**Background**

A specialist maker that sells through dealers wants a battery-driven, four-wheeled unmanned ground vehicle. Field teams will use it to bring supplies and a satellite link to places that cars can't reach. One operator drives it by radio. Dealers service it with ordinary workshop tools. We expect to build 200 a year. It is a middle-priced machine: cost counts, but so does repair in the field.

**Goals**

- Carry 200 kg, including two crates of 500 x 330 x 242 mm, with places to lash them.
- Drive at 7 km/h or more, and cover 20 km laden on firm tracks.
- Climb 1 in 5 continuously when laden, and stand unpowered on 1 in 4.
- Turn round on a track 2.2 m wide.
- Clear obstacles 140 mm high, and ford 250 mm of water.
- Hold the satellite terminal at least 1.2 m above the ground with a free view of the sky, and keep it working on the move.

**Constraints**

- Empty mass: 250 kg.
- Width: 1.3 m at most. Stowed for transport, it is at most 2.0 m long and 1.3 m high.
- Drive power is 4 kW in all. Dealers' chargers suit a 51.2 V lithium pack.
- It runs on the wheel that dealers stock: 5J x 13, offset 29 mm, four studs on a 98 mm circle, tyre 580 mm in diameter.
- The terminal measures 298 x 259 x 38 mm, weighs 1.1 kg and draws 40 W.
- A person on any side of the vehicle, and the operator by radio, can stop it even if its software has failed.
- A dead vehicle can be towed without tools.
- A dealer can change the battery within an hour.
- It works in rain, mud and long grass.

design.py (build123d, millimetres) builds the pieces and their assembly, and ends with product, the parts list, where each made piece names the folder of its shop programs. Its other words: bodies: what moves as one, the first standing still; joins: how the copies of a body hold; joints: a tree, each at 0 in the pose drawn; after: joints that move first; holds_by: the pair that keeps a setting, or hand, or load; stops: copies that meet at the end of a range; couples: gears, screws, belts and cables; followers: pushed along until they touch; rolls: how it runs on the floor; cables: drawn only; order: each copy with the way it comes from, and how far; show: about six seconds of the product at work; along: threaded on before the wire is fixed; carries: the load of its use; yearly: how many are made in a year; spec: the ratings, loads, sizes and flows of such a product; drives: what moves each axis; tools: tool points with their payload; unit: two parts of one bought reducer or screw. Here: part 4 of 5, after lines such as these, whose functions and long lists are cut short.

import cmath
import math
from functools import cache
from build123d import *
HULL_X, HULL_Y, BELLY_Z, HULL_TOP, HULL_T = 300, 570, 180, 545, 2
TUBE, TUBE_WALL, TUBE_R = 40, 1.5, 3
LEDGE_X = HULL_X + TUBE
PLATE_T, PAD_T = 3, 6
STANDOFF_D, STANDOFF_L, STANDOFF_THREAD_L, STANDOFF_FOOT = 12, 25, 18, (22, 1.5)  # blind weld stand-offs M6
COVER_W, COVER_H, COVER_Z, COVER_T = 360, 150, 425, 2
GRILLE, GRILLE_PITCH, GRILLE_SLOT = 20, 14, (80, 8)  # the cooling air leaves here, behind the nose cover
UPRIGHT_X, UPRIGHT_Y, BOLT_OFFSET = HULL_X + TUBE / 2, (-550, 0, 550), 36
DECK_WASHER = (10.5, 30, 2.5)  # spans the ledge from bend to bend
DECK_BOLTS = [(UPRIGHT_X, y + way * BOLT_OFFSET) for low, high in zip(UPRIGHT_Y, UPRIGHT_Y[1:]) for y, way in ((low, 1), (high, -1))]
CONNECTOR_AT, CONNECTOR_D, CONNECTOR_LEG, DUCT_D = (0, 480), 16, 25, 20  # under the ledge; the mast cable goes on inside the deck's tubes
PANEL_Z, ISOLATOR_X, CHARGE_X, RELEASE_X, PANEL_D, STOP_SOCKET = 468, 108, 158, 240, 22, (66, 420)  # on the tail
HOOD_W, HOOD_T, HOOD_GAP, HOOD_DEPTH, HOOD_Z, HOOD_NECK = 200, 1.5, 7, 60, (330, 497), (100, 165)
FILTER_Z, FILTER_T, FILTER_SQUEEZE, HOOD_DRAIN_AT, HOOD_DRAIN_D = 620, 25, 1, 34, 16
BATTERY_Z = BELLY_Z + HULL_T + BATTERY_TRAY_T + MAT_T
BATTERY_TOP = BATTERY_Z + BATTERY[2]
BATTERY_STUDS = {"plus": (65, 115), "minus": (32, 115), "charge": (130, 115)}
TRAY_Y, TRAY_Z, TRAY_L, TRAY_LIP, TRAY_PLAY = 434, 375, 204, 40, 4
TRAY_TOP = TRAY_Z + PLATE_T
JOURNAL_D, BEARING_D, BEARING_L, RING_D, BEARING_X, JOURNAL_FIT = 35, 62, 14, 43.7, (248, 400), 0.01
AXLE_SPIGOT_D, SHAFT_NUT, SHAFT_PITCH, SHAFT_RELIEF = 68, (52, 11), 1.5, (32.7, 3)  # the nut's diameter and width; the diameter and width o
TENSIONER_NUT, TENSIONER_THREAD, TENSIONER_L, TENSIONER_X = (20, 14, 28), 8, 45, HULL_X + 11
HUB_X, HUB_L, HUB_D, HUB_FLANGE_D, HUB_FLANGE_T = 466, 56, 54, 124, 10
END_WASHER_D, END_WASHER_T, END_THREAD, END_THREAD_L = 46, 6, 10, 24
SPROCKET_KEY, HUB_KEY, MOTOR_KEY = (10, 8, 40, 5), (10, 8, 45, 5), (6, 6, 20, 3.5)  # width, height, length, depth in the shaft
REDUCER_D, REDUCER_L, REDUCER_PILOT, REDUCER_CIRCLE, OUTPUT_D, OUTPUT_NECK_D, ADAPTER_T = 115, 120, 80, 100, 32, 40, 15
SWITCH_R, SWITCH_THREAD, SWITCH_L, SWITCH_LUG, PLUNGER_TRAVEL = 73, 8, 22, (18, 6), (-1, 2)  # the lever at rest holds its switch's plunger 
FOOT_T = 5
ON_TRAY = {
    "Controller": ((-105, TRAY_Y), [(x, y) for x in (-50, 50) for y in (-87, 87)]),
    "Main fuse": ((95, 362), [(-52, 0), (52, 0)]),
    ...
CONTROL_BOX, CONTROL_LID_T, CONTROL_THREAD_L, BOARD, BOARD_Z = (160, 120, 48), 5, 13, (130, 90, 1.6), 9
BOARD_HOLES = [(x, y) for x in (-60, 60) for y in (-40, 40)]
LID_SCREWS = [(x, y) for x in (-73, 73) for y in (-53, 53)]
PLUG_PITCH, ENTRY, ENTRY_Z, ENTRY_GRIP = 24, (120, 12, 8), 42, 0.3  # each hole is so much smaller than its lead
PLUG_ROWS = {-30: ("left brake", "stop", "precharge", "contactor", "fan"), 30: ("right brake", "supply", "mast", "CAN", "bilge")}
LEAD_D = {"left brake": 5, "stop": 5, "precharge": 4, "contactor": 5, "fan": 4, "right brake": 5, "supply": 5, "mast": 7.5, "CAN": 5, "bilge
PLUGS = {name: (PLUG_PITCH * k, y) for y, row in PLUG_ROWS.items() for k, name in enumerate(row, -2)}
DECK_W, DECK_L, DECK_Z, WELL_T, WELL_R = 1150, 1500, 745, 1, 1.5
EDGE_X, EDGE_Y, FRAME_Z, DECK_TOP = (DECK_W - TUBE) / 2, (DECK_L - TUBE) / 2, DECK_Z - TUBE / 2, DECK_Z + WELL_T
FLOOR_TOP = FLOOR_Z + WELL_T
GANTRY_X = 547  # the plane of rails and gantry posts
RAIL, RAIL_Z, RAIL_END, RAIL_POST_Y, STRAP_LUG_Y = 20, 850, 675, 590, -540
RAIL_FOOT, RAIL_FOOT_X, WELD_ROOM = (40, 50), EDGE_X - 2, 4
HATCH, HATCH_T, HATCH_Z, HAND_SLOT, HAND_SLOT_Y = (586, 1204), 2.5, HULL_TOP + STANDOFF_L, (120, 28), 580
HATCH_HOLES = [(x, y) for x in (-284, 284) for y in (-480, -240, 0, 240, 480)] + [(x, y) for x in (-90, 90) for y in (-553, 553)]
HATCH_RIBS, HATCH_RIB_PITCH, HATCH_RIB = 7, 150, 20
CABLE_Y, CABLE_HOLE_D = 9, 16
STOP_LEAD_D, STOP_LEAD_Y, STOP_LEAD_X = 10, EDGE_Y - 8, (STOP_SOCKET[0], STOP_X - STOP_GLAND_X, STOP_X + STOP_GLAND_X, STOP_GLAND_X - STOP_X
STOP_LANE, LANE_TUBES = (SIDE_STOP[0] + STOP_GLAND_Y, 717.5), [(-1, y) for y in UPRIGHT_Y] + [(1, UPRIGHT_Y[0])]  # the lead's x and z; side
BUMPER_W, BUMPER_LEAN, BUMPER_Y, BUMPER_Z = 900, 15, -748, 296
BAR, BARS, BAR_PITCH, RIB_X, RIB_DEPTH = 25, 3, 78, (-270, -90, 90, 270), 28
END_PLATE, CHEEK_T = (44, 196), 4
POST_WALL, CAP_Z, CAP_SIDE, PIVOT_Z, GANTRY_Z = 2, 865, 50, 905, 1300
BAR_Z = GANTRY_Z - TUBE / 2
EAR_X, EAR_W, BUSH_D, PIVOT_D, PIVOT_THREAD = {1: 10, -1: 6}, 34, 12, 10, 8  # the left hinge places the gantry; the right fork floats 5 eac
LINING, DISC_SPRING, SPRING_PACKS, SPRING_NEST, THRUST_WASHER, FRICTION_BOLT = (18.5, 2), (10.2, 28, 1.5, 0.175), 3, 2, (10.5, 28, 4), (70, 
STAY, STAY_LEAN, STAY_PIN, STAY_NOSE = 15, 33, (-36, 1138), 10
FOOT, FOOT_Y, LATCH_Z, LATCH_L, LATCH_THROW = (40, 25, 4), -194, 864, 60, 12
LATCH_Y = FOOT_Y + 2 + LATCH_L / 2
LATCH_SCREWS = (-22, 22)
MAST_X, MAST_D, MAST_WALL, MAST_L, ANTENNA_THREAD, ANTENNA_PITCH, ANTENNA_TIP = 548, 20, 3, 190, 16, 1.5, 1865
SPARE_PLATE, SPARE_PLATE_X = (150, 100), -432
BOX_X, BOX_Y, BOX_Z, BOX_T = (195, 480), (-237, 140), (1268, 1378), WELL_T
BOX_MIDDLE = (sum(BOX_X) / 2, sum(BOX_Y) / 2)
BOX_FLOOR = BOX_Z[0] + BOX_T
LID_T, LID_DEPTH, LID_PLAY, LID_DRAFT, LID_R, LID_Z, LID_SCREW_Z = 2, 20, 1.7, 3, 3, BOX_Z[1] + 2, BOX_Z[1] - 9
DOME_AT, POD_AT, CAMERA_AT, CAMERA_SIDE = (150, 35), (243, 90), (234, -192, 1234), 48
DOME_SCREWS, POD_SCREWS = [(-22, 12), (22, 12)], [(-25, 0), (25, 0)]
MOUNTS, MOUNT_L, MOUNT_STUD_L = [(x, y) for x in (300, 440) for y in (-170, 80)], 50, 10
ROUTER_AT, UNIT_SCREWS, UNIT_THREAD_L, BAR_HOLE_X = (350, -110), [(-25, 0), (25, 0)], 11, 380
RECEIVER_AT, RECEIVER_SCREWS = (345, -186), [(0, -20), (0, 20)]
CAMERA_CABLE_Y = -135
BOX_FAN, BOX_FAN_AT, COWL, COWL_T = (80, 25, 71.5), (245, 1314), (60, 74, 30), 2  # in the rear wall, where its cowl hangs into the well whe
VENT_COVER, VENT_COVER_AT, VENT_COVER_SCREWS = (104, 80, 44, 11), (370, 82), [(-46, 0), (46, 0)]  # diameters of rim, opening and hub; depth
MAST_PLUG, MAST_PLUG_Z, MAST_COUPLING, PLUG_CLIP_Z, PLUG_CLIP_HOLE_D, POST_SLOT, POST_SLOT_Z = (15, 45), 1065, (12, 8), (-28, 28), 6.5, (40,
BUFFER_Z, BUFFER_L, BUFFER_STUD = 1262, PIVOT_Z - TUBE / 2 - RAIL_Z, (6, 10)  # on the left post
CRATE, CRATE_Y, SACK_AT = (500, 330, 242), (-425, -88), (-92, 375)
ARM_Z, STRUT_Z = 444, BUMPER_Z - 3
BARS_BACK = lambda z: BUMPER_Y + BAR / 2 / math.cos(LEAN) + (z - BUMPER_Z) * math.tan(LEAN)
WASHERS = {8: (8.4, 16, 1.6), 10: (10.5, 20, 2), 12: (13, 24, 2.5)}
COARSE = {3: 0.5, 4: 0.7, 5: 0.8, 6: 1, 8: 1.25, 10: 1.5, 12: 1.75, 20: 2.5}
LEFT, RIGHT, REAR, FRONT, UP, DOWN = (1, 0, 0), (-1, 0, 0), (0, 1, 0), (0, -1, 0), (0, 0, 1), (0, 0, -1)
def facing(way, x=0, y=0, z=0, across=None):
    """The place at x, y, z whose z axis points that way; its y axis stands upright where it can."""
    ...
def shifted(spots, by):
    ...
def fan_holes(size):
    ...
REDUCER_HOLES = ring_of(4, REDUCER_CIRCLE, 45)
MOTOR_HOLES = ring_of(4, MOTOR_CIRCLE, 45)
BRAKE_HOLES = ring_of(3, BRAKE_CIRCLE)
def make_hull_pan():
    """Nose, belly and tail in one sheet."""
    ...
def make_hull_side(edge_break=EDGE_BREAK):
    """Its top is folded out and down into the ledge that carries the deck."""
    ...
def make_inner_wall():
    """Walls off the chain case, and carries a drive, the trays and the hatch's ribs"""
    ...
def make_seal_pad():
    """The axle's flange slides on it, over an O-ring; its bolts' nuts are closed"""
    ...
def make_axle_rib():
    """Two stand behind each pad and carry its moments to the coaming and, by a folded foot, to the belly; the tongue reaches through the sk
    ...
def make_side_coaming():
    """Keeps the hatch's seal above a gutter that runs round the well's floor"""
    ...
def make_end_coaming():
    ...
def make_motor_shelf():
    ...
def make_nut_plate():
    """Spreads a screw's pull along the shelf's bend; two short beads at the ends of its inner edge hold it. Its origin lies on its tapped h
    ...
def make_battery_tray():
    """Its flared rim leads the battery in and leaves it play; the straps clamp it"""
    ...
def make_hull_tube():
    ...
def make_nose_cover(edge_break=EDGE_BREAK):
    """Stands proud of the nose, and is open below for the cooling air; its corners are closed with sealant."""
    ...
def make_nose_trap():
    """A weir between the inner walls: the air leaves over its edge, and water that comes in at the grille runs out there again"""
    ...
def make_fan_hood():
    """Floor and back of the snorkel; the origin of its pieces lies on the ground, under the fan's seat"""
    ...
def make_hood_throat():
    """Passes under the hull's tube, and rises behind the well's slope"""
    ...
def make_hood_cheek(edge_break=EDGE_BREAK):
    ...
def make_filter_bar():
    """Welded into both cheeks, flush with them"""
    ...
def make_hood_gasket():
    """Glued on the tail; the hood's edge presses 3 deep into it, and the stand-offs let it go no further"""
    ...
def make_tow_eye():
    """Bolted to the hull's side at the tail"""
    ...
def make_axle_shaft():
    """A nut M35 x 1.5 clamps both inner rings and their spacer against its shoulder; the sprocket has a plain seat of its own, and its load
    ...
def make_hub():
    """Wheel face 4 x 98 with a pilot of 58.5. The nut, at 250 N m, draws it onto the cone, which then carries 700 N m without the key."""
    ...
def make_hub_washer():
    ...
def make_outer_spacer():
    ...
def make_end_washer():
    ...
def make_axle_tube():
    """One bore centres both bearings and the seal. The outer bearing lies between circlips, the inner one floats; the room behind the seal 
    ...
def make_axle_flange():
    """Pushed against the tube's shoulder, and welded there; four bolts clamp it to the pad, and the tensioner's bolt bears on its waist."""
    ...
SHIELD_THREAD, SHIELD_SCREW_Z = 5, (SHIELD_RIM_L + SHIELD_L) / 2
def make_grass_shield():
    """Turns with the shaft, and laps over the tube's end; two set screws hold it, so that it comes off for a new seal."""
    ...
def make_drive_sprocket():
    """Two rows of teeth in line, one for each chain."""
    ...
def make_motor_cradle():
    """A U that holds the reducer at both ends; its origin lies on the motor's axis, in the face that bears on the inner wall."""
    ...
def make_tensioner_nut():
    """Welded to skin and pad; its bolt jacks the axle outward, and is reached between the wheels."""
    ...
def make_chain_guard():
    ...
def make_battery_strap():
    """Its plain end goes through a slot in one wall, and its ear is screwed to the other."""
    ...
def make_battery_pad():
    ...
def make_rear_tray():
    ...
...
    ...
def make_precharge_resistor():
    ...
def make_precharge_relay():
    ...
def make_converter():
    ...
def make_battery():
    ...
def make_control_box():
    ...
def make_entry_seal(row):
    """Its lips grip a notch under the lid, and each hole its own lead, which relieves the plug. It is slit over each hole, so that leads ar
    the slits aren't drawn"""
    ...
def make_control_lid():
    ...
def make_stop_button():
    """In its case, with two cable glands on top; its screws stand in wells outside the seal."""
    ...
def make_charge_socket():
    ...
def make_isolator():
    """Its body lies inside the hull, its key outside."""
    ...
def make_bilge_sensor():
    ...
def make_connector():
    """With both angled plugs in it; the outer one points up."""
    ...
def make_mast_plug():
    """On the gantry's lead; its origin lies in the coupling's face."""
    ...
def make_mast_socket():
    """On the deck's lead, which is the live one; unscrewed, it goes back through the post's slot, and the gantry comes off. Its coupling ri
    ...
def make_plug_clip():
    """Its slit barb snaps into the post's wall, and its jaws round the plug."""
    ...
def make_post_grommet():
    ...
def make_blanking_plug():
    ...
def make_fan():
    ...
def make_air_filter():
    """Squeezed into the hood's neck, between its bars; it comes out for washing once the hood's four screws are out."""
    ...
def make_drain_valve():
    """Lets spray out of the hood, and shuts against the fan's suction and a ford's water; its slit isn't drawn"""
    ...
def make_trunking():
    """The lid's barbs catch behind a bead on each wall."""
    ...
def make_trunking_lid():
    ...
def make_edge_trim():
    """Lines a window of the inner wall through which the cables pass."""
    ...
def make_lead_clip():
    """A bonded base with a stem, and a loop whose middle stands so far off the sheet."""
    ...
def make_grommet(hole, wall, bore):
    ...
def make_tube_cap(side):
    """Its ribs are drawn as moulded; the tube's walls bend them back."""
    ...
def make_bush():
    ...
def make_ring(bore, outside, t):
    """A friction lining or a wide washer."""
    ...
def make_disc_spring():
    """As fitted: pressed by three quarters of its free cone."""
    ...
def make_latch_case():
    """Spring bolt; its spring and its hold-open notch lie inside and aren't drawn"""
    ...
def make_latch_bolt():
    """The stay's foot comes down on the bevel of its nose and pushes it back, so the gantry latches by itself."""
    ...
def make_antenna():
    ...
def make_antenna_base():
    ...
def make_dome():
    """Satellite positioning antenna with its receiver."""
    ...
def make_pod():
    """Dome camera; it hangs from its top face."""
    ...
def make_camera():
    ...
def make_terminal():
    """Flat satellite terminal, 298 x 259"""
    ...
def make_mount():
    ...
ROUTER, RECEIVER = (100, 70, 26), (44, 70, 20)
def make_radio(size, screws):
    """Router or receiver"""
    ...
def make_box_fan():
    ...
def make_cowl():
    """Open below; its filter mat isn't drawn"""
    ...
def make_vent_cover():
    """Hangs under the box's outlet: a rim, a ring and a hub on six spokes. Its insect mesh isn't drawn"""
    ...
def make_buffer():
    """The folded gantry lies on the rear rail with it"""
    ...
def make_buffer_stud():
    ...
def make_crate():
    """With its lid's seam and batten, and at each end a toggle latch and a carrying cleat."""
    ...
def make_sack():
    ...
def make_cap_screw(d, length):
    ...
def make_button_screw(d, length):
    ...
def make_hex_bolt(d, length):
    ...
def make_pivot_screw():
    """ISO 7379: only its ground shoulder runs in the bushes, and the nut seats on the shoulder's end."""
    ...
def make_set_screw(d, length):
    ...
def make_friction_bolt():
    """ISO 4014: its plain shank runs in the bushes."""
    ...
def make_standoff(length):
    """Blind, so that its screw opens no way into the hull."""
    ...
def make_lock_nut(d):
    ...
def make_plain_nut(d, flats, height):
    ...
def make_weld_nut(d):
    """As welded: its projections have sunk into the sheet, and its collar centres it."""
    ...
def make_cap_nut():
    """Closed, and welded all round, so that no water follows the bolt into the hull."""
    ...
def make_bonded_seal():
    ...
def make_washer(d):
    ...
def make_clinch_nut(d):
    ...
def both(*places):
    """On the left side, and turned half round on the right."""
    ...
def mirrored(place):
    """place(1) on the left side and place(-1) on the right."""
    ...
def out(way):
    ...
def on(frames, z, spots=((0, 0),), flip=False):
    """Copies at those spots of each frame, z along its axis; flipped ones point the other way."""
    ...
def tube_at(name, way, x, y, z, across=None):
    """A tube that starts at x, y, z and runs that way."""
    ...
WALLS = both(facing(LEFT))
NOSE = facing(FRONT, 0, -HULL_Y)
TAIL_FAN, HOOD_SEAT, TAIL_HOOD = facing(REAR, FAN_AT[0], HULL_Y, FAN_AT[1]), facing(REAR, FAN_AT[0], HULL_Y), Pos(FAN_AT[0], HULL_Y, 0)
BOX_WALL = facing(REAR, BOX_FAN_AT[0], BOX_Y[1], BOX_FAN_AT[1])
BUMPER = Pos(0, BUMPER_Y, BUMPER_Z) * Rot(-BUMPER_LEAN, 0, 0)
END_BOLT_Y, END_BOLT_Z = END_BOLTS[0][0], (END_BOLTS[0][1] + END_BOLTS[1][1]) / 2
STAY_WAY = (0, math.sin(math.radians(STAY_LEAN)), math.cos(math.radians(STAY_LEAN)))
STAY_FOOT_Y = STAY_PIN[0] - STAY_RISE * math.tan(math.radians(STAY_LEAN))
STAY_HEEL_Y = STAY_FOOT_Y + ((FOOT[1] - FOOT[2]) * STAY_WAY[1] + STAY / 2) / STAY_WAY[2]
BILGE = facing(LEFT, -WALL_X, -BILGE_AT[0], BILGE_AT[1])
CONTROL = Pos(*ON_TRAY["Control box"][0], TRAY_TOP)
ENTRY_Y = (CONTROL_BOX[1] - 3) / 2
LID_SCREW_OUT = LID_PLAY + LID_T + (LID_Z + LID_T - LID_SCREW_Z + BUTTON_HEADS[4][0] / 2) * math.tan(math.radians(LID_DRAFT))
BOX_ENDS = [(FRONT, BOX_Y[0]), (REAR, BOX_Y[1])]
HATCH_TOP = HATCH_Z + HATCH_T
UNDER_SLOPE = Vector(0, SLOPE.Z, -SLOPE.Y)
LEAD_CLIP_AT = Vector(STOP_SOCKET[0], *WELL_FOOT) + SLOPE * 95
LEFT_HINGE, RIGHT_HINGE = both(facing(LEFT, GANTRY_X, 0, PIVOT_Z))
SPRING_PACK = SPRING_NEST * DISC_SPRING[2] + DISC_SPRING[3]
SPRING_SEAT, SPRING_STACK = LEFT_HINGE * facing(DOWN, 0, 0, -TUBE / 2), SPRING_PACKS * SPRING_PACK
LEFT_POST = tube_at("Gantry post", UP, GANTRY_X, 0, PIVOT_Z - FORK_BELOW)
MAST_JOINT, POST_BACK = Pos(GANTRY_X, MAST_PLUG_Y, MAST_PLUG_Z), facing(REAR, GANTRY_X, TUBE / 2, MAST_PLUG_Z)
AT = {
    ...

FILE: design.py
    "Frame grommet": [facing(way, s * STOP_LANE[0], y - way[1] * TUBE / 2, STOP_LANE[1])
                      for way, ends in ((REAR, [(-1, EDGE_Y)]), (FRONT, [(-1, -EDGE_Y), (1, -EDGE_Y)])) for s, y in LANE_TUBES + ends],
    "Lead clip": [facing(tuple(UNDER_SLOPE), *LEAD_CLIP_AT, tuple(SLOPE)), facing(LEFT, TUBE / 2 - EDGE_X, UPRIGHT_Y[0] / 2, STOP_LANE[1])],
    "Outrigger": both(*[tube_at("Outrigger", LEFT, HULL_X, y, FRAME_Z) for y in UPRIGHT_Y]),
    "Upright": both(*[tube_at("Upright", UP, UPRIGHT_X, y, FLOOR_TOP + PAD_T) for y in UPRIGHT_Y]),
    "Corner foot": both(*[Pos(UPRIGHT_X, y, FLOOR_TOP) * Rot(0, 0, 180 * (y > 0)) for y in UPRIGHT_Y[::2]]),
    "Middle foot": both(Pos(UPRIGHT_X, UPRIGHT_Y[1], FLOOR_TOP)),
    "Gusset": both(facing(REAR, LEDGE_X, 0, DECK_Z - TUBE, LEFT)) + [facing(FRONT, GANTRY_X - TUBE / 2, 0, GANTRY_Z - TUBE, RIGHT)],
    "Stub": both(tube_at("Stub", UP, GANTRY_X, 0, DECK_Z)),
    "Rail foot": [Pos(s * RAIL_FOOT_X, end * RAIL_POST_Y, DECK_Z) for end in (-1, 1) for s in (1, -1)],
    "Rail post": [tube_at("Rail post", UP, s * GANTRY_X, end * RAIL_POST_Y, DECK_Z + PLATE_T) for end in (-1, 1) for s in (1, -1)],
    "Front rail": mirrored(lambda s: tube_at("Front rail", REAR, s * GANTRY_X, -RAIL_END, RAIL_Z - RAIL / 2)),
    "Rear rail": mirrored(lambda s: tube_at("Rear rail", REAR, s * GANTRY_X, TUBE / 2, RAIL_Z - RAIL / 2)),
    "Rail cap": [facing((0, end, 0), s * GANTRY_X, end * RAIL_END, RAIL_Z - RAIL / 2) for end in (-1, 1) for s in (1, -1)],
    "Strap lug": [facing(LEFT, s * GANTRY_X + way * (RAIL + HULL_T) / 2, STRAP_LUG_Y, RAIL_Z + 2) for s in (1, -1) for way in (1, -1)],
    "Foot keeper": mirrored(lambda s: Pos(s * GANTRY_X, FOOT_Y - FOOT[0] - 11.5, RAIL_Z)),
    "Hinge cap": mirrored(lambda s: Pos(s * GANTRY_X, 0, CAP_Z - PLATE_T)),
    "Hinge ear": [facing(LEFT, s * GANTRY_X + way * (EAR_X[s] + PAD_T / 2), 0, PIVOT_Z) for s in (1, -1) for way in (1, -1)],
    "Hinge web": mirrored(lambda s: facing(FRONT, s * GANTRY_X, -EAR_W / 2, CAP_Z)),
    "Bush": [facing(out(way), s * GANTRY_X + way * (EAR_X[s] + PAD_T), 0, PIVOT_Z) for s in (1, -1) for way in (1, -1)],
    "Friction washer": [facing(out(way), GANTRY_X + way * (EAR_X[1] + PAD_T), 0, PIVOT_Z) for way in (1, -1)],
    "Rail sleeve": [Pos(s * GANTRY_X, LATCH_Y + y, RAIL_Z - RAIL / 2) for s in (1, -1) for y in LATCH_SCREWS],
    "Latch case": mirrored(lambda s: Pos(s * GANTRY_X, LATCH_Y, RAIL_Z)),
    "Latch bolt": mirrored(lambda s: Pos(s * GANTRY_X, LATCH_Y, LATCH_Z)),
    "Latch screw": [facing(DOWN, s * GANTRY_X, LATCH_Y + y, RAIL_Z - RAIL) for s in (1, -1) for y in LATCH_SCREWS],
    "Deck washer": on(both(Location()), HULL_TOP - HULL_T, DECK_BOLTS, flip=True),
    "Deck screw": on(both(Location()), HULL_TOP - HULL_T - DECK_WASHER[2], DECK_BOLTS, flip=True),
    "Deck nut": on(both(Location()), FLOOR_TOP + PAD_T, DECK_BOLTS),
    "Hatch nut": on([Location()], HULL_TOP, HATCH_HOLES),
    "Hatch rib": [facing(LEFT, 0, (k - HATCH_RIBS // 2) * HATCH_RIB_PITCH, HATCH_Z - HATCH_RIB / 2) for k in range(HATCH_RIBS)],
    "Hatch screw": on([Location()], HATCH_TOP, HATCH_HOLES),

    "Bumper bar": [BUMPER * facing(LEFT, 0, 0, k * BAR_PITCH) for k in range(BARS)],
    "Bumper rib": [BUMPER * facing(LEFT, x, 0, BAR_PITCH) for x in RIB_X],
    "Bumper end": mirrored(lambda s: BUMPER * facing(LEFT, s * (BUMPER_W - CHEEK_T) / 2, 0, BAR_PITCH)),
    "Bumper arm": mirrored(lambda s: tube_at("Bumper arm", REAR, s * (HULL_X + CHEEK_T + TUBE / 2), BARS_BACK(ARM_Z), ARM_Z, UP)),
    "Bumper strut": mirrored(lambda s: tube_at("Bumper strut", REAR, s * (HULL_X + CHEEK_T + BAR / 2), BARS_BACK(STRUT_Z), STRUT_Z, UP)),
    "Bumper cheek": mirrored(lambda s: facing(LEFT, s * (HULL_X + CHEEK_T / 2), -END_BOLT_Y, END_BOLT_Z)),

    "Disc spring": [SPRING_SEAT * Pos(0, 0, pack * SPRING_PACK + (SPRING_PACK - (SPRING_NEST - 1 - k) * DISC_SPRING[2] if pack % 2 else k * DISC_SPRING[2])) * Rot(180 * (pack % 2), 0, 0)
                    for pack in range(SPRING_PACKS) for k in range(SPRING_NEST)],
    "Plug clip": on([POST_BACK], 0, [(0, z) for z in PLUG_CLIP_Z]),
    "Post grommet": on([POST_BACK], 0, [(0, z) for z in POST_SLOT_Z]),
    "Bar grommet": mirrored(lambda s: facing((0, s, 0), BAR_HOLE_X, s * (TUBE / 2 - TUBE_WALL), BAR_Z)),
    "Stay lug": mirrored(lambda s: facing(LEFT, s * (GANTRY_X - (STAY + PLATE_T) / 2), *STAY_PIN)),
    "Stay": mirrored(lambda s: tube_at("Stay", STAY_WAY, s * GANTRY_X, STAY_FOOT_Y, RAIL_Z + FOOT[2], (0, STAY_WAY[2], -STAY_WAY[1]))),
    "Stay sleeve": mirrored(lambda s: facing(LEFT, s * GANTRY_X, *STAY_PIN)),
    "Stay foot": mirrored(lambda s: facing(RIGHT, s * GANTRY_X, FOOT_Y, RAIL_Z)),
    "Stay gusset": mirrored(lambda s: facing(LEFT, s * GANTRY_X, STAY_HEEL_Y, RAIL_Z + FOOT[1])),
    "Stay bolt": mirrored(lambda s: facing(out(s), s * (GANTRY_X + STAY / 2), *STAY_PIN)),
    "Stay nut": mirrored(lambda s: facing(out(-s), s * (GANTRY_X - STAY / 2 - PLATE_T), *STAY_PIN)),
    "Box side": [facing(LEFT, x, 0, BOX_Z[0]) for x in (BOX_X[0] + BOX_T / 2, BOX_X[1] - BOX_T / 2)],
    "Lid nut": [facing(way, BOX_MIDDLE[0], y, LID_SCREW_Z) for way, y in BOX_ENDS],  # outside, where they are the lid's bosses
    "Lid screw": [facing(way, BOX_MIDDLE[0], y, LID_SCREW_Z) * Pos(0, 0, LID_SCREW_OUT) for way, y in BOX_ENDS],
    "Mount": on([Location()], BOX_FLOOR, MOUNTS),
    "Mount screw": on([Location()], BOX_Z[0], MOUNTS, flip=True),
    "Radio screw": on([Location()], BOX_Z[0], shifted(UNIT_SCREWS, ROUTER_AT) + shifted(RECEIVER_SCREWS, RECEIVER_AT), flip=True),
    "Vent screw": on([Pos(*VENT_COVER_AT)], BOX_FLOOR, VENT_COVER_SCREWS),
    "Pod screw": on([Pos(*POD_AT)], BOX_FLOOR, POD_SCREWS),
    "Dome screw": on([Pos(*DOME_AT)], GANTRY_Z, DOME_SCREWS, flip=True),
    "Camera screw": mirrored(lambda s: Pos(*CAMERA_AT) * facing(out(s), s * (CAMERA_SIDE / 2 + HULL_T))),
    "Cowl screw": on([BOX_WALL], COWL_T, fan_holes(BOX_FAN)),
    "Crate": [Pos(0, y, HATCH_TOP) for y in CRATE_Y],
}

if __name__ == "__main__":
    assembly = Compound(children=[
        Location() * make_hull_pan(),  # Hull pan-1
        *[place * make_hull_side() for place in AT["Hull side"]],  # Hull side
        *[place * make_inner_wall() for place in AT["Inner wall"]],  # Inner wall
        *[place * make_seal_pad() for place in AT["Seal pad"]],  # Seal pad
        *[place * make_cap_nut() for place in AT["Axle nut"]],  # Axle nut
        *[place * make_axle_rib() for place in AT["Axle rib"]],  # Axle rib
        *[place * make_side_coaming() for place in AT["Side coaming"]],  # Side coaming
        *[place * make_end_coaming() for place in AT["End coaming"]],  # End coaming
        *[place * make_weld_nut(12) for place in AT["Weld nut"]],  # Weld nut
        *[place * make_hex_bolt(12, 16) for place in AT["Drain plug"]],  # Drain plug
        *[place * make_bonded_seal() for place in AT["Bonded seal"]],  # Bonded seal
        *[place * make_motor_shelf() for place in AT["Motor shelf"]],  # Motor shelf
        *[place * make_clinch_nut(5) for place in AT["Guard nut"]],  # Guard nut
        *[place * make_clinch_nut(6) for place in AT["Wall nut"]],  # Wall nut
        *[place * make_weld_nut(8) for place in AT["Cradle nut"]],  # Cradle nut
        *[place * make_nut_plate() for place in AT["Nut plate"]],  # Nut plate
        Pos(0, 0, BELLY_Z + HULL_T) * make_battery_tray(),  # Battery tray-1
        *[place * make_hull_tube() for place in AT["Hull tube"]],  # Hull tube
        *[place * make_tube_cap(TUBE) for place in AT["Tube cap"]],  # Tube cap
        *[place * make_tray_cleat() for place in AT["Tray cleat"]],  # Tray cleat
        Pos(0, HULL_T - HULL_Y, COVER_Z - GRILLE_SLOT[0] / 2) * make_nose_trap(),  # Nose trap-1
        *[place * make_standoff(STANDOFF_L) for place in AT["Cover nut"]],  # Cover nut
        NOSE * Pos(0, COVER_Z, 0) * make_nose_cover(),  # Nose cover-1
        *[place * make_button_screw(6, 16) for place in AT["Cover screw"]],  # Cover screw
        *[place * make_clinch_nut(4) for place in AT["Fan nut"]],  # Fan nut
        TAIL_FAN * make_fan(),  # Fan-1
        *[place * make_cap_screw(4, 45) for place in AT["Fan screw"]],  # Fan screw
        *[place * make_standoff(HOOD_DEPTH) for place in AT["Hood nut"]],  # Hood nut
        TAIL_HOOD * make_fan_hood(),  # Fan hood-1
        TAIL_HOOD * make_hood_throat(),  # Hood throat-1
        *[place * make_hood_cheek() for place in AT["Hood cheek"]],  # Hood cheek
        *[place * make_filter_bar() for place in AT["Filter bar"]],  # Filter bar
        HOOD_SEAT * Pos(0, sum(HOOD_Z) / 2, 0) * make_hood_gasket(),  # Hood gasket-1
        TAIL_HOOD * Pos(0, HOOD_DRAIN_AT, HOOD_Z[0]) * make_drain_valve(),  # Drain valve-1
        TAIL_HOOD * Pos(0, sum(HOOD_NECK) / 2, FILTER_Z) * make_air_filter(),  # Air filter-1
        *[place * make_button_screw(6, 16) for place in AT["Hood screw"]],  # Hood screw
        *[place * make_tow_eye() for place in AT["Tow eye"]],  # Tow eye
        *[place * make_hex_bolt(12, 20) for place in AT["End bolt"]],  # End bolt
        *[place * make_cap_nut() for place in AT["End nut"]],  # End nut
        *[place * make_axle_tube() for place in AT["Axle tube"]],  # Axle tube
        *[place * make_axle_flange() for place in AT["Axle flange"]],  # Axle flange
        *[place * make_washer(12) for place in AT["Axle washer"]],  # Axle washer
        *[place * make_hex_bolt(12, 30) for place in AT["Axle bolt"]],  # Axle bolt
        *[place * make_bearing_race() for place in AT["Bearing unit"]],  # Bearing race
        *[place * make_bearing_ring() for place in AT["Bearing unit"]],  # Bearing ring
        *[place * make_circlip() for place in AT["Circlip"]],  # Circlip
        *[place * make_o_ring() for place in AT["O-ring"]],  # O-ring
        *[place * make_shaft_seal() for place in AT["Shaft seal"]],  # Shaft seal
        *[place * make_axle_shaft() for place in AT["Axle shaft"]],  # Axle shaft
        *[place * make_axle_sprocket() for place in AT["Axle sprocket"]],  # Axle sprocket
        *[place * make_locking_assembly() for place in AT["Locking assembly"]],  # Locking assembly
        *[place * make_shaft_nut() for place in AT["Shaft nut"]],  # Shaft nut
        *[place * make_outer_spacer() for place in AT["Outer spacer"]],  # Outer spacer
        *[place * make_grass_shield() for place in AT["Grass shield"]],  # Grass shield

        *[place * make_set_screw(SHIELD_THREAD, 8) for place in AT["Shield screw"]],  # Shield screw
        *[place * make_key(HUB_KEY) for place in AT["Hub key"]],  # Hub key
        *[place * make_hub() for place in AT["Hub"]],  # Hub
        *[place * make_hub_washer() for place in AT["Hub washer"]],  # Hub washer
        *[place * make_lock_nut(20) for place in AT["Hub nut"]],  # Hub nut
        *[place * make_wheel_stud() for place in AT["Wheel stud"]],  # Wheel stud
        *[place * make_wheel_nut() for place in AT["Wheel nut"]],  # Wheel nut
        *[place * make_rim() for place in AT["Rim"]],  # Rim
        *[place * make_tyre() for place in AT["Tyre"]],  # Tyre
        *[place * make_reducer_case() for place in AT["Gearmotor"]],  # Reducer case
        *[place * make_reducer_output() for place in AT["Gearmotor"]],  # Reducer output
        *[place * make_reducer_input() for place in AT["Gearmotor"]],  # Reducer input
        *[place * make_motor_stator() for place in AT["Gearmotor"]],  # Motor stator
        *[place * make_motor_rotor() for place in AT["Gearmotor"]],  # Motor rotor
        *[place * make_key(MOTOR_KEY) for place in AT["Motor key"]],  # Motor key
        *[place * make_cap_screw(8, 25) for place in AT["Motor screw"]],  # Motor screw
        *[place * make_cap_screw(8, 40) for place in AT["Leg screw"]],  # Leg screw
        *[place * make_lock_nut(8) for place in AT["Leg nut"]],  # Leg nut
        *[place * make_brake_body() for place in AT["Gearmotor"]],  # Brake body
        *[place * make_brake_disc() for place in AT["Gearmotor"]],  # Brake disc
        *[place * make_brake_lever() for place in AT["Gearmotor"]],  # Brake lever
        *[place * make_cap_screw(5, 55) for place in AT["Brake screw"]],  # Brake screw
        *[place * make_release_switch() for place in AT["Release switch"]],  # Release switch
        *[place * make_release_plunger() for place in AT["Release plunger"]],  # Release plunger
        *[place * make_cable_adjuster() for place in AT["Cable adjuster"]],  # Cable adjuster
        *[place * make_lock_nut(8) for place in AT["Adjuster nut"]],  # Adjuster nut
        *[place * make_release_sleeve() for place in AT["Release sleeve"]],  # Release sleeve
        *[place * make_release_handle() for place in AT["Release handle"]],  # Release handle
        *[place * make_motor_cradle() for place in AT["Motor cradle"]],  # Motor cradle
        *[place * make_cap_screw(10, 20) for place in AT["Reducer screw"]],  # Reducer screw
        *[place * make_cap_screw(8, 16) for place in AT["Cradle screw"]],  # Cradle screw
        *[place * make_sprocket_key() for place in AT["Drive key"]],  # Drive key
        *[place * make_drive_sprocket() for place in AT["Drive sprocket"]],  # Drive sprocket
        *[place * make_end_washer() for place in AT["End washer"]],  # End washer
        *[place * make_cap_screw(10, 25) for place in AT["End screw"]],  # End screw
        *[place * make_chain("long") for place in AT["Long chain"]],  # Long chain
        *[place * make_chain("short") for place in AT["Short chain"]],  # Short chain
        *[place * make_tensioner_nut() for place in AT["Tensioner nut"]],  # Tensioner nut
        *[place * make_hex_bolt(TENSIONER_THREAD, TENSIONER_L) for place in AT["Tensioner bolt"]],  # Tensioner bolt
        *[place * make_chain_guard() for place in AT["Chain guard"]],  # Chain guard
        *[place * make_button_screw(5, 8) for place in AT["Guard screw"]],  # Guard screw
        Pos(0, 0, BATTERY_Z) * make_battery(),  # Battery-1
        *[place * make_battery_pad() for place in AT["Battery pad"]],  # Battery pad
        *[place * make_battery_strap() for place in AT["Battery strap"]],  # Battery strap
        *[place * make_button_screw(6, 10) for place in AT["Strap screw"]],  # Strap screw
        Pos(0, TRAY_Y, TRAY_Z) * make_rear_tray(),  # Rear tray-1
        Pos(0, -TRAY_Y, TRAY_Z) * Rot(0, 0, 180) * make_front_tray(),  # Front tray-1
        *[place * make_button_screw(6, 10) for place in AT["Tray screw"]],  # Tray screw
        *[place * make_button_screw(6, 10) for place in AT["Cleat screw"]],  # Cleat screw
        *[place * make_clinch_nut(5) for place in AT["Tray nut"]],  # Tray nut
        *[place * make_cap_screw(5, 12) for place in AT["Unit screw"]],  # Unit screw
        *[place * make_controller() for place in AT["Controller"]],  # Controller
        Pos(*ON_TRAY["Main fuse"][0], TRAY_TOP) * make_main_fuse(),  # Main fuse-1
        Pos(*ON_TRAY["Contactor"][0], TRAY_TOP) * make_contactor(),  # Contactor-1
        Pos(*ON_TRAY["Fuse block"][0], TRAY_TOP) * make_fuse_block(),  # Fuse block-1
        Pos(*ON_TRAY["Return bar"][0], TRAY_TOP) * make_return_bar(),  # Return bar-1
        Pos(*ON_TRAY["Precharge resistor"][0], TRAY_TOP) * make_precharge_resistor(),  # Precharge resistor-1
        Pos(*ON_TRAY["Precharge relay"][0], TRAY_TOP) * make_precharge_relay(),  # Precharge relay-1
        Pos(*ON_TRAY["Converter"][0], TRAY_TOP) * make_converter(),  # Converter-1
        CONTROL * make_control_box(),  # Control box-1
        CONTROL * Pos(0, 0, BOARD_Z) * make_control_board(),  # Control board-1
        *[place * make_cap_screw(3, 8) for place in AT["Board screw"]],  # Board screw
        CONTROL * facing(FRONT, 0, -ENTRY_Y, ENTRY_Z) * make_entry_seal(min(PLUG_ROWS)),  # Front entry seal-1
        CONTROL * facing(FRONT, 0, ENTRY_Y, ENTRY_Z) * make_entry_seal(max(PLUG_ROWS)),  # Rear entry seal-1
        CONTROL * Pos(0, 0, CONTROL_BOX[2]) * make_control_lid(),  # Control lid-1
        *[place * make_cap_screw(4, 16) for place in AT["Control lid screw"]],  # Control lid screw
        *[place * make_stop_button() for place in AT["Stop button"]],  # Stop button
        *[place * make_stop_guard() for place in AT["Stop guard"]],  # Stop guard
        *[place * make_side_guard() for place in AT["Side guard"]],  # Side guard
        *[place * make_clinch_nut(4) for place in AT["Stop nut"]],  # Stop nut
        *[place * make_cap_screw(4, 12) for place in AT["Stop screw"]],  # Stop screw
        facing(REAR, CHARGE_X, HULL_Y, PANEL_Z) * make_charge_socket(),  # Charge socket-1
        facing(REAR, ISOLATOR_X, HULL_Y - HULL_T, PANEL_Z) * make_isolator(),  # Isolator-1
        *[place * make_plain_nut(PANEL_D, 27, 6) for place in AT["Panel nut"]],  # Panel nut
        *[place * make_connector() for place in AT["Connector"]],  # Connector
        WALLS[1] * Pos(*CONNECTOR_AT, HULL_X) * make_blanking_plug(),  # Blanking plug-1
        *[place * make_plain_nut(CONNECTOR_D, 20, 5) for place in AT["Gland nut"]],  # Gland nut
        *[place * make_edge_trim() for place in AT["Edge trim"]],  # Edge trim
        *[place * make_standoff(STANDOFF_L) for place in AT["Trunking nut"]],  # Trunking nut
        *[place * make_trunking() for place in AT["Trunking"]],  # Trunking
        *[place * make_button_screw(6, 16) for place in AT["Trunking screw"]],  # Trunking screw
        *[place * make_trunking_lid() for place in AT["Trunking lid"]],  # Trunking lid
        BILGE * make_bilge_sensor(),  # Bilge sensor-1
        BILGE * Pos(0, 0, FOOT_T) * make_cap_screw(5, 12),  # Bilge screw-1
        *[place * make_well_pan() for place in AT["Well pan"]],  # Well pan
        *[place * make_lead_clip() for place in AT["Lead clip"]],  # Lead clip
        *[place * make_well_side() for place in AT["Well side"]],  # Well side
        *[place * make_deck_side() for place in AT["Deck side"]],  # Deck side
        facing(RIGHT, 0, -EDGE_Y, FRAME_Z) * make_deck_end(),  # Deck end-1
        facing(LEFT, 0, EDGE_Y, FRAME_Z) * make_rear_deck_end(),  # Rear deck end-1
        *[place * make_grommet(STOP_LEAD_D, TUBE_WALL, 6) for place in AT["Stop grommet"]],  # Stop grommet
        *[place * make_grommet(STOP_LEAD_D, TUBE_WALL, 6) for place in AT["Frame grommet"]],  # Frame grommet
        *[place * make_outrigger() for place in AT["Outrigger"]],  # Outrigger
        *[place * make_upright() for place in AT["Upright"]],  # Upright
        *[place * make_corner_foot() for place in AT["Corner foot"]],  # Corner foot
        *[place * make_middle_foot() for place in AT["Middle foot"]],  # Middle foot
        *[place * make_gusset() for place in AT["Gusset"]],  # Gusset
        *[place * make_stub() for place in AT["Stub"]],  # Stub
        *[place * make_rail_foot() for place in AT["Rail foot"]],  # Rail foot
        *[place * make_rail_post() for place in AT["Rail post"]],  # Rail post
        *[place * make_front_rail() for place in AT["Front rail"]],  # Front rail
        *[place * make_rail_sleeve() for place in AT["Rail sleeve"]],  # Rail sleeve
        *[place * make_rear_rail() for place in AT["Rear rail"]],  # Rear rail
        *[place * make_tube_cap(RAIL) for place in AT["Rail cap"]],  # Rail cap
        *[place * make_strap_lug() for place in AT["Strap lug"]],  # Strap lug
        *[place * make_foot_keeper() for place in AT["Foot keeper"]],  # Foot keeper
        *[place * make_hinge_cap() for place in AT["Hinge cap"]],  # Hinge cap
        *[place * make_hinge_ear() for place in AT["Hinge ear"]],  # Hinge ear
        *[place * make_hinge_web() for place in AT["Hinge web"]],  # Hinge web
        LEFT_HINGE * make_hinge_sleeve(),  # Hinge sleeve-1
        *[place * make_bush() for place in AT["Bush"]],  # Bush
        *[place * make_ring(LINING[0], EAR_W, LINING[1]) for place in AT["Friction washer"]],  # Friction washer
        *[place * make_latch_case() for place in AT["Latch case"]],  # Latch case
        *[place * make_latch_bolt() for place in AT["Latch bolt"]],  # Latch bolt
        *[place * make_button_screw(5, 25) for place in AT["Latch screw"]],  # Latch screw
        Pos(UPRIGHT_X, 0, HULL_TOP - HULL_T) * make_grommet(DUCT_D, HULL_T + WELL_T, 9),  # Deck grommet-1
        Pos(GANTRY_X, CABLE_Y, CAP_Z - PLATE_T) * make_grommet(CABLE_HOLE_D, PLATE_T, 8),  # Cap grommet-1
        *[place * make_ring(*DECK_WASHER) for place in AT["Deck washer"]],  # Deck washer
        *[place * make_cap_screw(10, 25) for place in AT["Deck screw"]],  # Deck screw
        *[place * make_lock_nut(10) for place in AT["Deck nut"]],  # Deck nut
        *[place * make_standoff(STANDOFF_L) for place in AT["Hatch nut"]],  # Hatch nut
        Pos(0, 0, HATCH_Z) * make_hatch_gasket(),  # Hatch gasket-1
        Pos(0, 0, HATCH_Z) * make_hatch(),  # Hatch-1
        *[place * make_hatch_rib() for place in AT["Hatch rib"]],  # Hatch rib
        *[place * make_button_screw(6, 16) for place in AT["Hatch screw"]],  # Hatch screw
        *[place * make_bumper_bar() for place in AT["Bumper bar"]],  # Bumper bar
        *[place * make_bumper_rib() for place in AT["Bumper rib"]],  # Bumper rib
        *[place * make_bumper_end() for place in AT["Bumper end"]],  # Bumper end
        *[place * make_bumper_arm() for place in AT["Bumper arm"]],  # Bumper arm
        *[place * make_bumper_strut() for place in AT["Bumper strut"]],  # Bumper strut
        *[place * make_bumper_cheek() for place in AT["Bumper cheek"]],  # Bumper cheek
        LEFT_POST * make_cable_post(),  # Cable post-1
        Rot(0, 0, 180) * LEFT_POST * make_gantry_post(),  # Gantry post-1
        facing(LEFT, 0, 0, BAR_Z, UP) * make_crossbar(),  # Crossbar-1
        *[place * make_grommet(BAR_SIDE_HOLE_D, TUBE_WALL, 15) for place in AT["Bar grommet"]],  # Bar grommet
        RIGHT_HINGE * Pos(0, 0, TUBE / 2) * make_pivot_screw(),  # Pivot screw-1
        RIGHT_HINGE * facing(DOWN, 0, 0, -TUBE / 2) * make_washer(PIVOT_THREAD),  # Pivot washer-1
        RIGHT_HINGE * facing(DOWN, 0, 0, -TUBE / 2 - WASHERS[PIVOT_THREAD][2]) * make_lock_nut(PIVOT_THREAD),  # Pivot nut-1
        LEFT_HINGE * Pos(0, 0, TUBE / 2) * make_ring(*THRUST_WASHER),  # Thrust washer-1
        LEFT_HINGE * Pos(0, 0, TUBE / 2 + THRUST_WASHER[2]) * make_friction_bolt(),  # Friction bolt-1
        *[place * make_disc_spring() for place in AT["Disc spring"]],  # Disc spring
        SPRING_SEAT * Pos(0, 0, SPRING_STACK) * make_washer(PIVOT_D),  # Spring washer-1
        SPRING_SEAT * Pos(0, 0, SPRING_STACK + WASHERS[PIVOT_D][2]) * make_lock_nut(PIVOT_D),  # Friction nut-1
        MAST_JOINT * make_mast_plug(),  # Mast plug-1
        MAST_JOINT * make_mast_socket(),  # Mast socket-1
        *[place * make_plug_clip() for place in AT["Plug clip"]],  # Plug clip
        *[place * make_post_grommet() for place in AT["Post grommet"]],  # Post grommet
        *[place * make_stay_lug() for place in AT["Stay lug"]],  # Stay lug
        *[place * make_stay() for place in AT["Stay"]],  # Stay
        *[place * make_stay_sleeve() for place in AT["Stay sleeve"]],  # Stay sleeve
        *[place * make_stay_foot() for place in AT["Stay foot"]],  # Stay foot
        *[place * make_stay_gusset() for place in AT["Stay gusset"]],  # Stay gusset
        *[place * make_hex_bolt(6, 30) for place in AT["Stay bolt"]],  # Stay bolt
        *[place * make_lock_nut(6) for place in AT["Stay nut"]],  # Stay nut
        facing(REAR, SPARE_PLATE_X, TUBE / 2, BAR_Z) * make_spare_plate(),  # Spare plate-1
        Pos(MAST_X, 0, GANTRY_Z) * make_mast(),  # Mast-1
        Pos(MAST_X, 0, GANTRY_Z - TUBE_WALL) * make_grommet(BAR_TOP_HOLE_D, TUBE_WALL, 4.5),  # Mast grommet-1
        Pos(MAST_X, 0, GANTRY_Z + MAST_L) * make_antenna_base(),  # Antenna base-1
        Pos(MAST_X, 0, GANTRY_Z + MAST_L) * make_antenna(),  # Antenna-1
        Pos(BOX_MIDDLE[0], 0, BOX_Z[0]) * make_box_front(),  # Box front-1
        Pos(BOX_MIDDLE[0], 0, BOX_Z[0]) * make_box_rear(),  # Box rear-1
        *[place * make_box_side() for place in AT["Box side"]],  # Box side
        *[place * make_clinch_nut(4) for place in AT["Lid nut"]],  # Lid nut
        Pos(*BOX_MIDDLE, LID_Z) * make_lid_gasket(),  # Lid gasket-1
        Pos(*BOX_MIDDLE, LID_Z) * make_box_lid(),  # Box lid-1
        *[place * make_button_screw(4, 10) for place in AT["Lid screw"]],  # Lid screw
        BOX_WALL * facing(DOWN, 0, 0, -BOX_T) * make_box_fan(),  # Box fan-1
        BOX_WALL * make_cowl(),  # Cowl-1
        *[place * make_button_screw(4, 10) for place in AT["Cowl screw"]],  # Cowl screw
        Pos(*VENT_COVER_AT, BOX_Z[0]) * make_vent_cover(),  # Vent cover-1
        *[place * make_button_screw(4, 8) for place in AT["Vent screw"]],  # Vent screw
        facing(REAR, GANTRY_X, TUBE / 2, BUFFER_Z) * make_buffer_stud(),  # Buffer stud-1
        facing(REAR, GANTRY_X, TUBE / 2, BUFFER_Z) * make_buffer(),  # Buffer-1
        Pos(*BOX_MIDDLE, BOX_FLOOR + MOUNT_L) * make_terminal(),  # Terminal-1
        *[place * make_mount() for place in AT["Mount"]],  # Mount
        *[place * make_button_screw(5, 8) for place in AT["Mount screw"]],  # Mount screw
        Pos(*ROUTER_AT, BOX_FLOOR) * make_radio(ROUTER, UNIT_SCREWS),  # Router-1
        Pos(*RECEIVER_AT, BOX_FLOOR) * make_radio(RECEIVER, RECEIVER_SCREWS),  # Receiver-1
        *[place * make_button_screw(4, 10) for place in AT["Radio screw"]],  # Radio screw
        Pos(*POD_AT, BOX_Z[0]) * make_pod(),  # Pod-1
        *[place * make_button_screw(4, 10) for place in AT["Pod screw"]],  # Pod screw
        Pos(DOME_AT[0], 0, GANTRY_Z) * make_dome_bracket(),  # Dome bracket-1
        Pos(*DOME_AT, GANTRY_Z + HULL_T) * make_dome(),  # Dome-1
        *[place * make_button_screw(4, 10) for place in AT["Dome screw"]],  # Dome screw
        Pos(*CAMERA_AT) * make_camera_bracket(),  # Camera bracket-1
        Pos(*CAMERA_AT) * make_camera(),  # Camera-1
        *[place * make_button_screw(4, 8) for place in AT["Camera screw"]],  # Camera screw
        Pos(CAMERA_AT[0], CAMERA_CABLE_Y, BOX_Z[0]) * make_grommet(10, BOX_T, 6),  # Camera grommet-1
        *[place * make_crate() for place in AT["Crate"]],  # Crate
        Pos(*SACK_AT, HATCH_TOP) * make_sack(),  # Sack-1
    ])


# ---------------------------------------------------------------- the product

def every(name):
    count = len(AT[name]) if name in AT else len(AT["Bearing unit" if name.startswith("Bearing") else "Gearmotor"])
    return [f"{name}-{k + 1}" for k in range(count)]


def pick(name, *numbers):
    return [f"{name}-{k}" for k in numbers]


def share(name, k, shares):
    """The k-th of so many equal shares of a piece's copies."""
    copies = every(name)
    return copies[k * len(copies) // shares:(k + 1) * len(copies) // shares]


def joined(how, many, few):
    """Each of the many to its own one of the few."""
    return [[copy, few[k * len(few) // len(many)], how] for k, copy in enumerate(many)]


def crossed(how, some, others):
    return [[a, b, how] for a in some for b in others]


def made(material, finish, *names):
    return {name: {"folder": name.lower().replace(" ", "_"), "material": material, "finish": finish} for name in names}


def standard(size, *names):
    return {name: {"bought": size} for name in names}


def bought(what, finish, grams, material="steel", threads=()):
    return {"bought": what, "finish": finish, "grams": grams, "material": material, **({"threads": list(threads)} if threads else {})}


def thread(male, d, z0, z1, spots=((0, 0),), pitch=None):
    return [{"male": male, "d": d, "pitch": pitch or COARSE[d], "from": [x, y, z0], "to": [x, y, z1]} for x, y in spots]


def put(copies, *moves):
    """A step of the assembly; each move is a way and a distance, from the piece's place outward."""
    copies = [copies] if isinstance(copies, str) else copies
    if len(moves) == 2:
        return {"put": copies, "from": list(moves[0]), "travel": moves[1]}
    return {"put": copies, "path": [[c * far for c in way] for way, far in zip(moves[::2], moves[1::2])]}


def group(name, first, *steps):
    return {"group": name, "steps": [{"put": [first] if isinstance(first, str) else first}, *steps]}


def lead(d, colour, *corners):
    """A cable along these corners, each rounded to three and a third diameters; above the pivot it moves with the gantry."""
    points = [Vector(*corner) for corner in corners]
    ways = [(b - a).normalized() for a, b in zip(points, points[1:])]
    through = [(points[0], ways[0])]
    for corner, a, b in zip(points[1:], ways, ways[1:]):
        reach = 3.3 * d * math.tan(math.radians(a.get_angle(b)) / 2)
        through += [(corner - a * reach, a), (corner + b * reach, b)]
    through.append((points[-1], ways[-1]))
    through = [(p, w) for k, (p, w) in enumerate(through) if k == 0 or (p - through[k - 1][0]).length > 0.5]
    return {"d": d, "finish": f"{colour} rubber", "through": [["gantry" if p.Z > PIVOT_Z else "frame", [round(c, 1) for c in p], [round(c, 3) for c in w]] for p, w in through]}


def stud(unit, name, side=1):
    (x, y), (spots, top) = ON_TRAY[unit][0], TERMINALS[unit]
    return (side * (x + spots[name][0]), side * (y + spots[name][1]), TRAY_TOP + top)


def plug(name):
    return (*shifted([PLUGS[name]], ON_TRAY["Control box"][0])[0], TRAY_TOP + BOARD_Z + BOARD[2])


def pole(name):
    return (*BATTERY_STUDS[name], BATTERY_TOP + 14)


def over(point, z):
    return (point[0], point[1], z)


def bridge(d, colour, a, b, z, *by):
    """A cable that rises from a, runs at height z by these spots, and drops onto b."""
    return lead(d, colour, a, over(a, z), *[over(spot, z) for spot in by], over(b, z), b)


OLIVE, DARK, BLACK = "#414840 paint", "#35362f paint", "black plastic"
S235, S355, DC01, ALU_SHEET, ALU_BAR, EPDM = "mild steel S235", "structural steel S355", "steel DC01", "aluminium 5052-H32", "aluminium 6061-T6", "rubber EPDM"
MOTOR = "brushless motor 48 V 2 kW 3000 rpm, 6.4 Nm, flange 130, with Hall sensors and thermistor"
# The brakes hold the laden robot on 20 degrees, and stop it at 0.42 g at most; with its load forward it would tip at 0.51 g.
REDUCER, BRAKE = "cycloidal reducer 21:1, oil-filled, 300 Nm", "spring-applied brake 24 V 25 W 6 Nm with hand release"
RELEASE = "twist-lock push-pull cable control with T-handle, M16 x 1.5, sealed"
WHEEL = "steel wheel 5J x 13 with tubeless chevron tyre 175/70 R13"
BEARING, LATCH = "ball bearing 6007-2RS, 35 x 62 x 14", "spring bolt slam latch, 8 mm bolt, with hold-open notch"
ENCLOSURE, ANTENNA = "polycarbonate enclosure 160 x 120 IP54 with split cable entries", "rod antenna 868 MHz, glass fibre, with base"
SWITCH, TRUNK = "plunger limit switch M8 x 1, 24 V 2 A, IP67, with lead", "PVC cable trunking 30 x 25 with snap-on lid, 310 long"

PIECES = {
    **made(S235, DARK, "Hull pan", "Hull side", "Inner wall", "Seal pad", "Motor shelf", "Battery tray", "Hull tube", "Side coaming", "End coaming", "Tow eye", "Motor cradle", "Battery strap",
           "Tray cleat", "Bumper bar", "Bumper rib", "Bumper end", "Bumper arm", "Bumper strut", "Bumper cheek"),
    **made(S235, OLIVE, "Deck side", "Deck end", "Rear deck end", "Outrigger", "Upright", "Gusset", "Stub", "Rail foot", "Rail post", "Front rail", "Rail sleeve", "Rear rail", "Strap lug", "Foot keeper",
           "Corner foot", "Middle foot", "Stop guard", "Side guard", "Hinge cap", "Hinge ear", "Hinge web", "Hinge sleeve", "Cable post", "Gantry post", "Crossbar", "Stay lug", "Stay", "Stay sleeve", "Stay foot",
           "Stay gusset", "Spare plate", "Mast", "Dome bracket", "Camera bracket"),
    **made(DC01, DARK, "Nose trap"),
    **made(DC01, OLIVE, "Well pan", "Well side", "Box front", "Box rear", "Box side"),
    **made(ALU_SHEET, OLIVE, "Hatch", "Nose cover", "Fan hood", "Hood throat", "Hood cheek"),
    **made("aluminium 6063-T6", OLIVE, "Hatch rib", "Filter bar"),
    **made(ALU_SHEET, "aluminium", "Chain guard", "Rear tray", "Front tray"),
    **made(ALU_BAR, "aluminium", "Grass shield"),
    **made(EPDM, "black rubber", "Battery pad"),
    **made("foam", "black foam", "Lid gasket", "Hatch gasket", "Hood gasket"),
    **made("alloy steel 42CrMo4", DARK, "Axle shaft", "Hub"),
    **made("steel C45", "blackened steel", "Drive sprocket"),
    **made(S235, "zinc steel", "Outer spacer", "End washer"),
    **made(S355, DARK, "Axle tube", "Axle flange", "Axle rib", "Tensioner nut"),
    **made(S355, "zinc steel", "Hub washer"),
    **made("ASA", "#4c554b plastic", "Box lid"),
    **made("FR4", "green plastic", "Control board"),
    **made(S235, DARK, "Nut plate"),

    "Tyre": bought(WHEEL, "#38332e rubber", 7800, "rubber NR"),
    "Rim": bought(WHEEL, "#45413a paint", 5300),
    "Wheel stud": bought("knurled wheel stud M12 x 1.5 x 34, 10.9", "zinc steel", 40, threads=thread(True, 12, 34, HUB_FLANGE_T, pitch=1.5)),
    "Wheel nut": bought("wheel nut M12 x 1.5 with 60 degree cone", "blackened steel", 24, threads=thread(False, 12, 0, WHEEL_NUT_L, pitch=1.5)),
    "Bearing race": bought(BEARING, "steel", 80),
    "Bearing ring": bought(BEARING, "steel", 75),
    "Circlip": {**bought("circlip DIN 472 62 x 2", "blackened steel", 11, "spring steel"), "flexible": True},
    "Shaft seal": bought("double-lip shaft seal 42 x 62 x 8 NBR", "black rubber", 18, "rubber NBR"),
    "Drive key": bought("parallel key DIN 6885 B 10 x 8 x 40", "steel", 25),
    "Hub key": bought("parallel key DIN 6885 A 10 x 8 x 45", "steel", 27),
    "Axle sprocket": bought("sprocket 12B-1, 30 teeth, hardened, bore 60 H8", "blackened steel", 1690),
    "Locking assembly": bought("self-centring keyless locking assembly 32 x 60, eight M6 at 17 N m, 840 N m", "steel", 360),
    "Shaft nut": bought("self-locking shaft nut M35 x 1.5", "zinc steel", 80, threads=thread(False, JOURNAL_D, 0, SHAFT_NUT[1], pitch=SHAFT_PITCH)),
    "Long chain": bought("roller chain ISO 606 12B-1, 90 links", "dark grey steel", 1970),
    "Short chain": bought("roller chain ISO 606 12B-1, 46 links", "dark grey steel", 1010),
    "Reducer case": bought(REDUCER, "#3f5f86 paint", 3000, "aluminium", thread(False, 10, 0, -20, REDUCER_HOLES) + thread(False, 8, -REDUCER_L, ADAPTER_T - REDUCER_L, MOTOR_HOLES)),
    "Reducer input": bought(REDUCER, "steel", 700),
    "Reducer output": bought(REDUCER, "steel", 1700, threads=thread(False, END_THREAD, OUTPUT_END, OUTPUT_END - END_THREAD_L)),

    "Motor stator": bought(MOTOR, "black paint", 5500, "aluminium", thread(False, 5, MOTOR_END, MOTOR_END + 10, BRAKE_HOLES)),
    "Motor rotor": bought(MOTOR, "steel", 2500),
    "Motor key": bought("parallel key DIN 6885 A 6 x 6 x 20", "steel", 5),
    "Brake body": bought(BRAKE, "zinc steel", 1270, threads=thread(False, SWITCH_THREAD, MOTOR_END, MOTOR_END - SWITCH_LUG[1], [(0, SWITCH_R)], 1)),
    "Brake lever": bought(BRAKE, "zinc steel", 80),
    "Release switch": bought(SWITCH, "steel", 12, threads=thread(True, SWITCH_THREAD, SWITCH_LUG[1], 0, pitch=1)),
    "Release plunger": bought(SWITCH, "steel", 1),
    "Release sleeve": bought(RELEASE, "zinc steel", 55, threads=thread(True, CONNECTOR_D, -10, 0, pitch=1.5)),
    "Release handle": bought(RELEASE, "yellow plastic", 40, "PA6"),
    "Cable adjuster": bought("cable adjuster M8", "zinc steel", 8, threads=thread(True, 8, -ADJUSTER_L, 0)),
    "Brake disc": bought(BRAKE, "dark grey steel", 170),
    "Battery": bought("LiFePO4 battery pack 51.2 V 100 Ah, with BMS protection, thermistor and fused charge port", "#27405f plastic", 38000, "ABS"),
    "Controller": bought("brushless motor controller 48 V, 50 A rated, 120 A peak, CAN, with 24 V logic supply and bus voltage reading", "aluminium", 1200, "aluminium"),
    "Main fuse": bought("ANL fuse 200 A 80 V in its holder", BLACK, 110, "PA6"),
    "Contactor": bought("sealed contactor 250 A, coil 24 V, with auxiliary contact", BLACK, 430, "PA6"),
    "Fuse block": bought("fused distribution block, 2 x MIDI 100 A 58 V", "red plastic", 150, "PA6"),
    "Return bar": bought("busbar 250 A, four studs, with current shunt", BLACK, 160, "PA6"),
    "Precharge resistor": bought("precharge resistor 47 ohm 25 W", "gold", 20, "aluminium"),
    "Precharge relay": bought("relay 80 V DC 10 A, coil 24 V", BLACK, 60, "PA6"),
    "Fan": bought("fan 24 V 18 W, 120 x 38, 360 m3/h, IP68", BLACK, 330, "PBT-GF30"),
    "Air filter": bought("washable air filter mat, 20 ppi", "black foam", 10, "foam"),
    "Drain valve": bought("duckbill drain valve for a 16 mm hole", "black rubber", 4, EPDM),
    "Box fan": bought("fan 24 V 2 W, 80 x 25, IP68, with M4 inserts", BLACK, 85, "PBT-GF30", thread(False, 4, 0, 10, fan_holes(BOX_FAN))),
    "Cowl": bought("rain cowl with filter mat for an 80 mm fan", "#414840 plastic", 30, "ASA"),
    "Vent cover": bought("round air vent 80 mm with insect mesh and M4 inserts", BLACK, 35, "ASA", thread(False, 4, 0, 2 - VENT_COVER[3], VENT_COVER_SCREWS)),
    "Converter": bought("DC/DC converter 48 V to 24 V 10 A, with 10 A input fuse", "aluminium", 350, "aluminium"),
    "Control box": bought(ENCLOSURE, "light grey plastic", 200, "PC", thread(False, 3, BOARD_Z, BOARD_Z - 7.5, BOARD_HOLES) + thread(False, 4, CONTROL_BOX[2], CONTROL_BOX[2] - CONTROL_THREAD_L, LID_SCREWS)),
    "Control lid": bought(ENCLOSURE, "light grey plastic", 120, "PC"),
    **{f"{end} entry seal": bought("split cable entry seal for leads of " + ", ".join(str(LEAD_D[name]) for name in row) + " mm", "black rubber", 12, EPDM) for end, row in zip(("Front", "Rear"), PLUG_ROWS.values())},
    "Stop button": bought("latching emergency stop button in its case, 24 V 10 A, IP67, with cable glands", "red plastic", 160, "PC"),
    "Charge socket": bought("charge socket 22 mm, 60 V 30 A, IP67, with cap", BLACK, 50, "PA6", thread(True, PANEL_D, -18, 0, pitch=1.5)),
    "Isolator": bought("battery isolator switch 60 V 275 A, IP67", "red plastic", 180, "PA6", thread(True, PANEL_D, 14, 0, pitch=1.5)),
    "Panel nut": bought("panel nut M22 x 1.5", BLACK, 3, "PA6", thread(False, PANEL_D, 0, 6, pitch=1.5)),
    "Connector": bought("keyed bulkhead connector M12 in an M16 x 1.5 shell, five poles, 4 A, IP68, with its angled plugs", BLACK, 45, "PA6", thread(True, CONNECTOR_D, -8, 0, pitch=1.5)),
    "Blanking plug": bought("blanking plug M16 x 1.5, IP68", BLACK, 3, "PA6", thread(True, CONNECTOR_D, -8, 0, pitch=1.5)),
    "Mast plug": bought("keyed cable plug M12, five poles, 4 A, IP68", BLACK, 15, "PA6", thread(True, MAST_COUPLING[0], -MAST_COUPLING[1], 0, pitch=1)),
    "Mast socket": bought("keyed cable socket M12, five poles, 4 A, IP68", BLACK, 15, "PA6", thread(False, MAST_COUPLING[0], 0, -MAST_COUPLING[1] - 2, pitch=1)),
    "Plug clip": {**bought("push-in clip for 15 mm, for a 6.5 mm hole", BLACK, 1, "PA6"), "flexible": True},
    "Gland nut": bought("gland locknut M16 x 1.5", BLACK, 2, "PA6", thread(False, CONNECTOR_D, 0, 5, pitch=1.5)),
    "Edge trim": bought("grommet strip for 2 mm sheet", "black rubber", 6, EPDM),
    "Trunking": bought(TRUNK, "grey plastic", 50, "PVC"),
    "Trunking lid": {**bought(TRUNK, "grey plastic", 22, "PVC"), "flexible": True},
    "Tube cap": {**bought("ribbed cap for square tube 40 x 1.5", BLACK, 5, "LDPE"), "flexible": True},
    "Rail cap": {**bought("ribbed cap for square tube 20 x 1.5", BLACK, 2, "LDPE"), "flexible": True},
    "Lead clip": bought("adhesive cable clip", BLACK, 2, "PA6"),
    "Bar grommet": bought("grommet 18 x 1.5", "black rubber", 1, EPDM),
    "Post grommet": bought("split oval grommet 40 x 18 x 2", "black rubber", 2, EPDM),
    "Deck grommet": bought("split grommet 20 x 3", "black rubber", 1, EPDM),
    "Stop grommet": bought("grommet 10 x 1.5", "black rubber", 1, EPDM),
    "Frame grommet": bought("grommet 10 x 1.5", "black rubber", 1, EPDM),
    "Cap grommet": bought("split grommet 16 x 3", "black rubber", 1, EPDM),
    "Camera grommet": bought("grommet 10 x 1", "black rubber", 1, EPDM),
    "Mast grommet": bought("grommet 10 x 1.5", "black rubber", 1, EPDM),
    "Bilge sensor": bought("bilge water switch 24 V", "white plastic", 25, "PP"),
    "Bush": bought("flanged polymer bush 10 x 12 x 7", "dark grey plastic", 1, "acetal (POM)"),
    "Friction washer": bought("friction lining 34 x 18.5 x 2", "dark brown plastic", 3, "bakelite"),
    "Disc spring": bought("disc spring DIN 2093 28 x 10.2 x 1.5, free height 2.2", "blackened steel", 6, "spring steel"),
    "Thrust washer": bought("hardened washer DIN 6340 10.5 x 28 x 4", "zinc steel", 17),
    "Deck washer": bought("washer ISO 7093 10.5 x 30 x 2.5", "zinc steel", 12),
    "Friction bolt": bought("hexagon bolt ISO 4014 M10 x 70, 8.8", "zinc steel", 53, threads=thread(True, PIVOT_D, -FRICTION_BOLT[0], FRICTION_BOLT[1] - FRICTION_BOLT[0])),
    "Latch case": bought(LATCH, "black paint", 90, threads=thread(False, 5, 0, 7, [(0, y) for y in LATCH_SCREWS])),
    "Latch bolt": bought(LATCH, OLIVE, 70),
    "Antenna": bought(ANTENNA, "#2b3031 plastic", 110, "glass fibre"),
    "Antenna base": bought(ANTENNA, "chrome", 70, "brass", thread(True, ANTENNA_THREAD, -12, 0, pitch=ANTENNA_PITCH)),
    "Dome": bought("GNSS receiver with antenna and inertial unit, 5 V", "#4c554f plastic", 130, "ASA", thread(False, 4, 0, UNIT_THREAD_L, DOME_SCREWS)),
    "Pod": bought("dome camera, PoE, IP66", BLACK, 280, "PC", thread(False, 4, 0, -UNIT_THREAD_L, POD_SCREWS)),
    "Camera": bought("driving camera, PoE, IP67", BLACK, 150, "aluminium", [{"male": False, "d": 4, "pitch": 0.7, "from": [s * CAMERA_SIDE / 2, 0, 0], "to": [s * (CAMERA_SIDE / 2 - 9), 0, 0]} for s in (1, -1)]),
    "Terminal": bought("flat satellite terminal 298 x 259, 24 V 40 W", "white plastic", 1100, "PC", thread(False, 5, 0, MOUNT_STUD_L + 2, shifted(MOUNTS, (-BOX_MIDDLE[0], -BOX_MIDDLE[1])))),
    "Mount": bought("anti-vibration stand-off 20 x 50, M5 male and female", "black rubber", 25, threads=thread(False, 5, 0, 10) + thread(True, 5, MOUNT_L + MOUNT_STUD_L, MOUNT_L)),
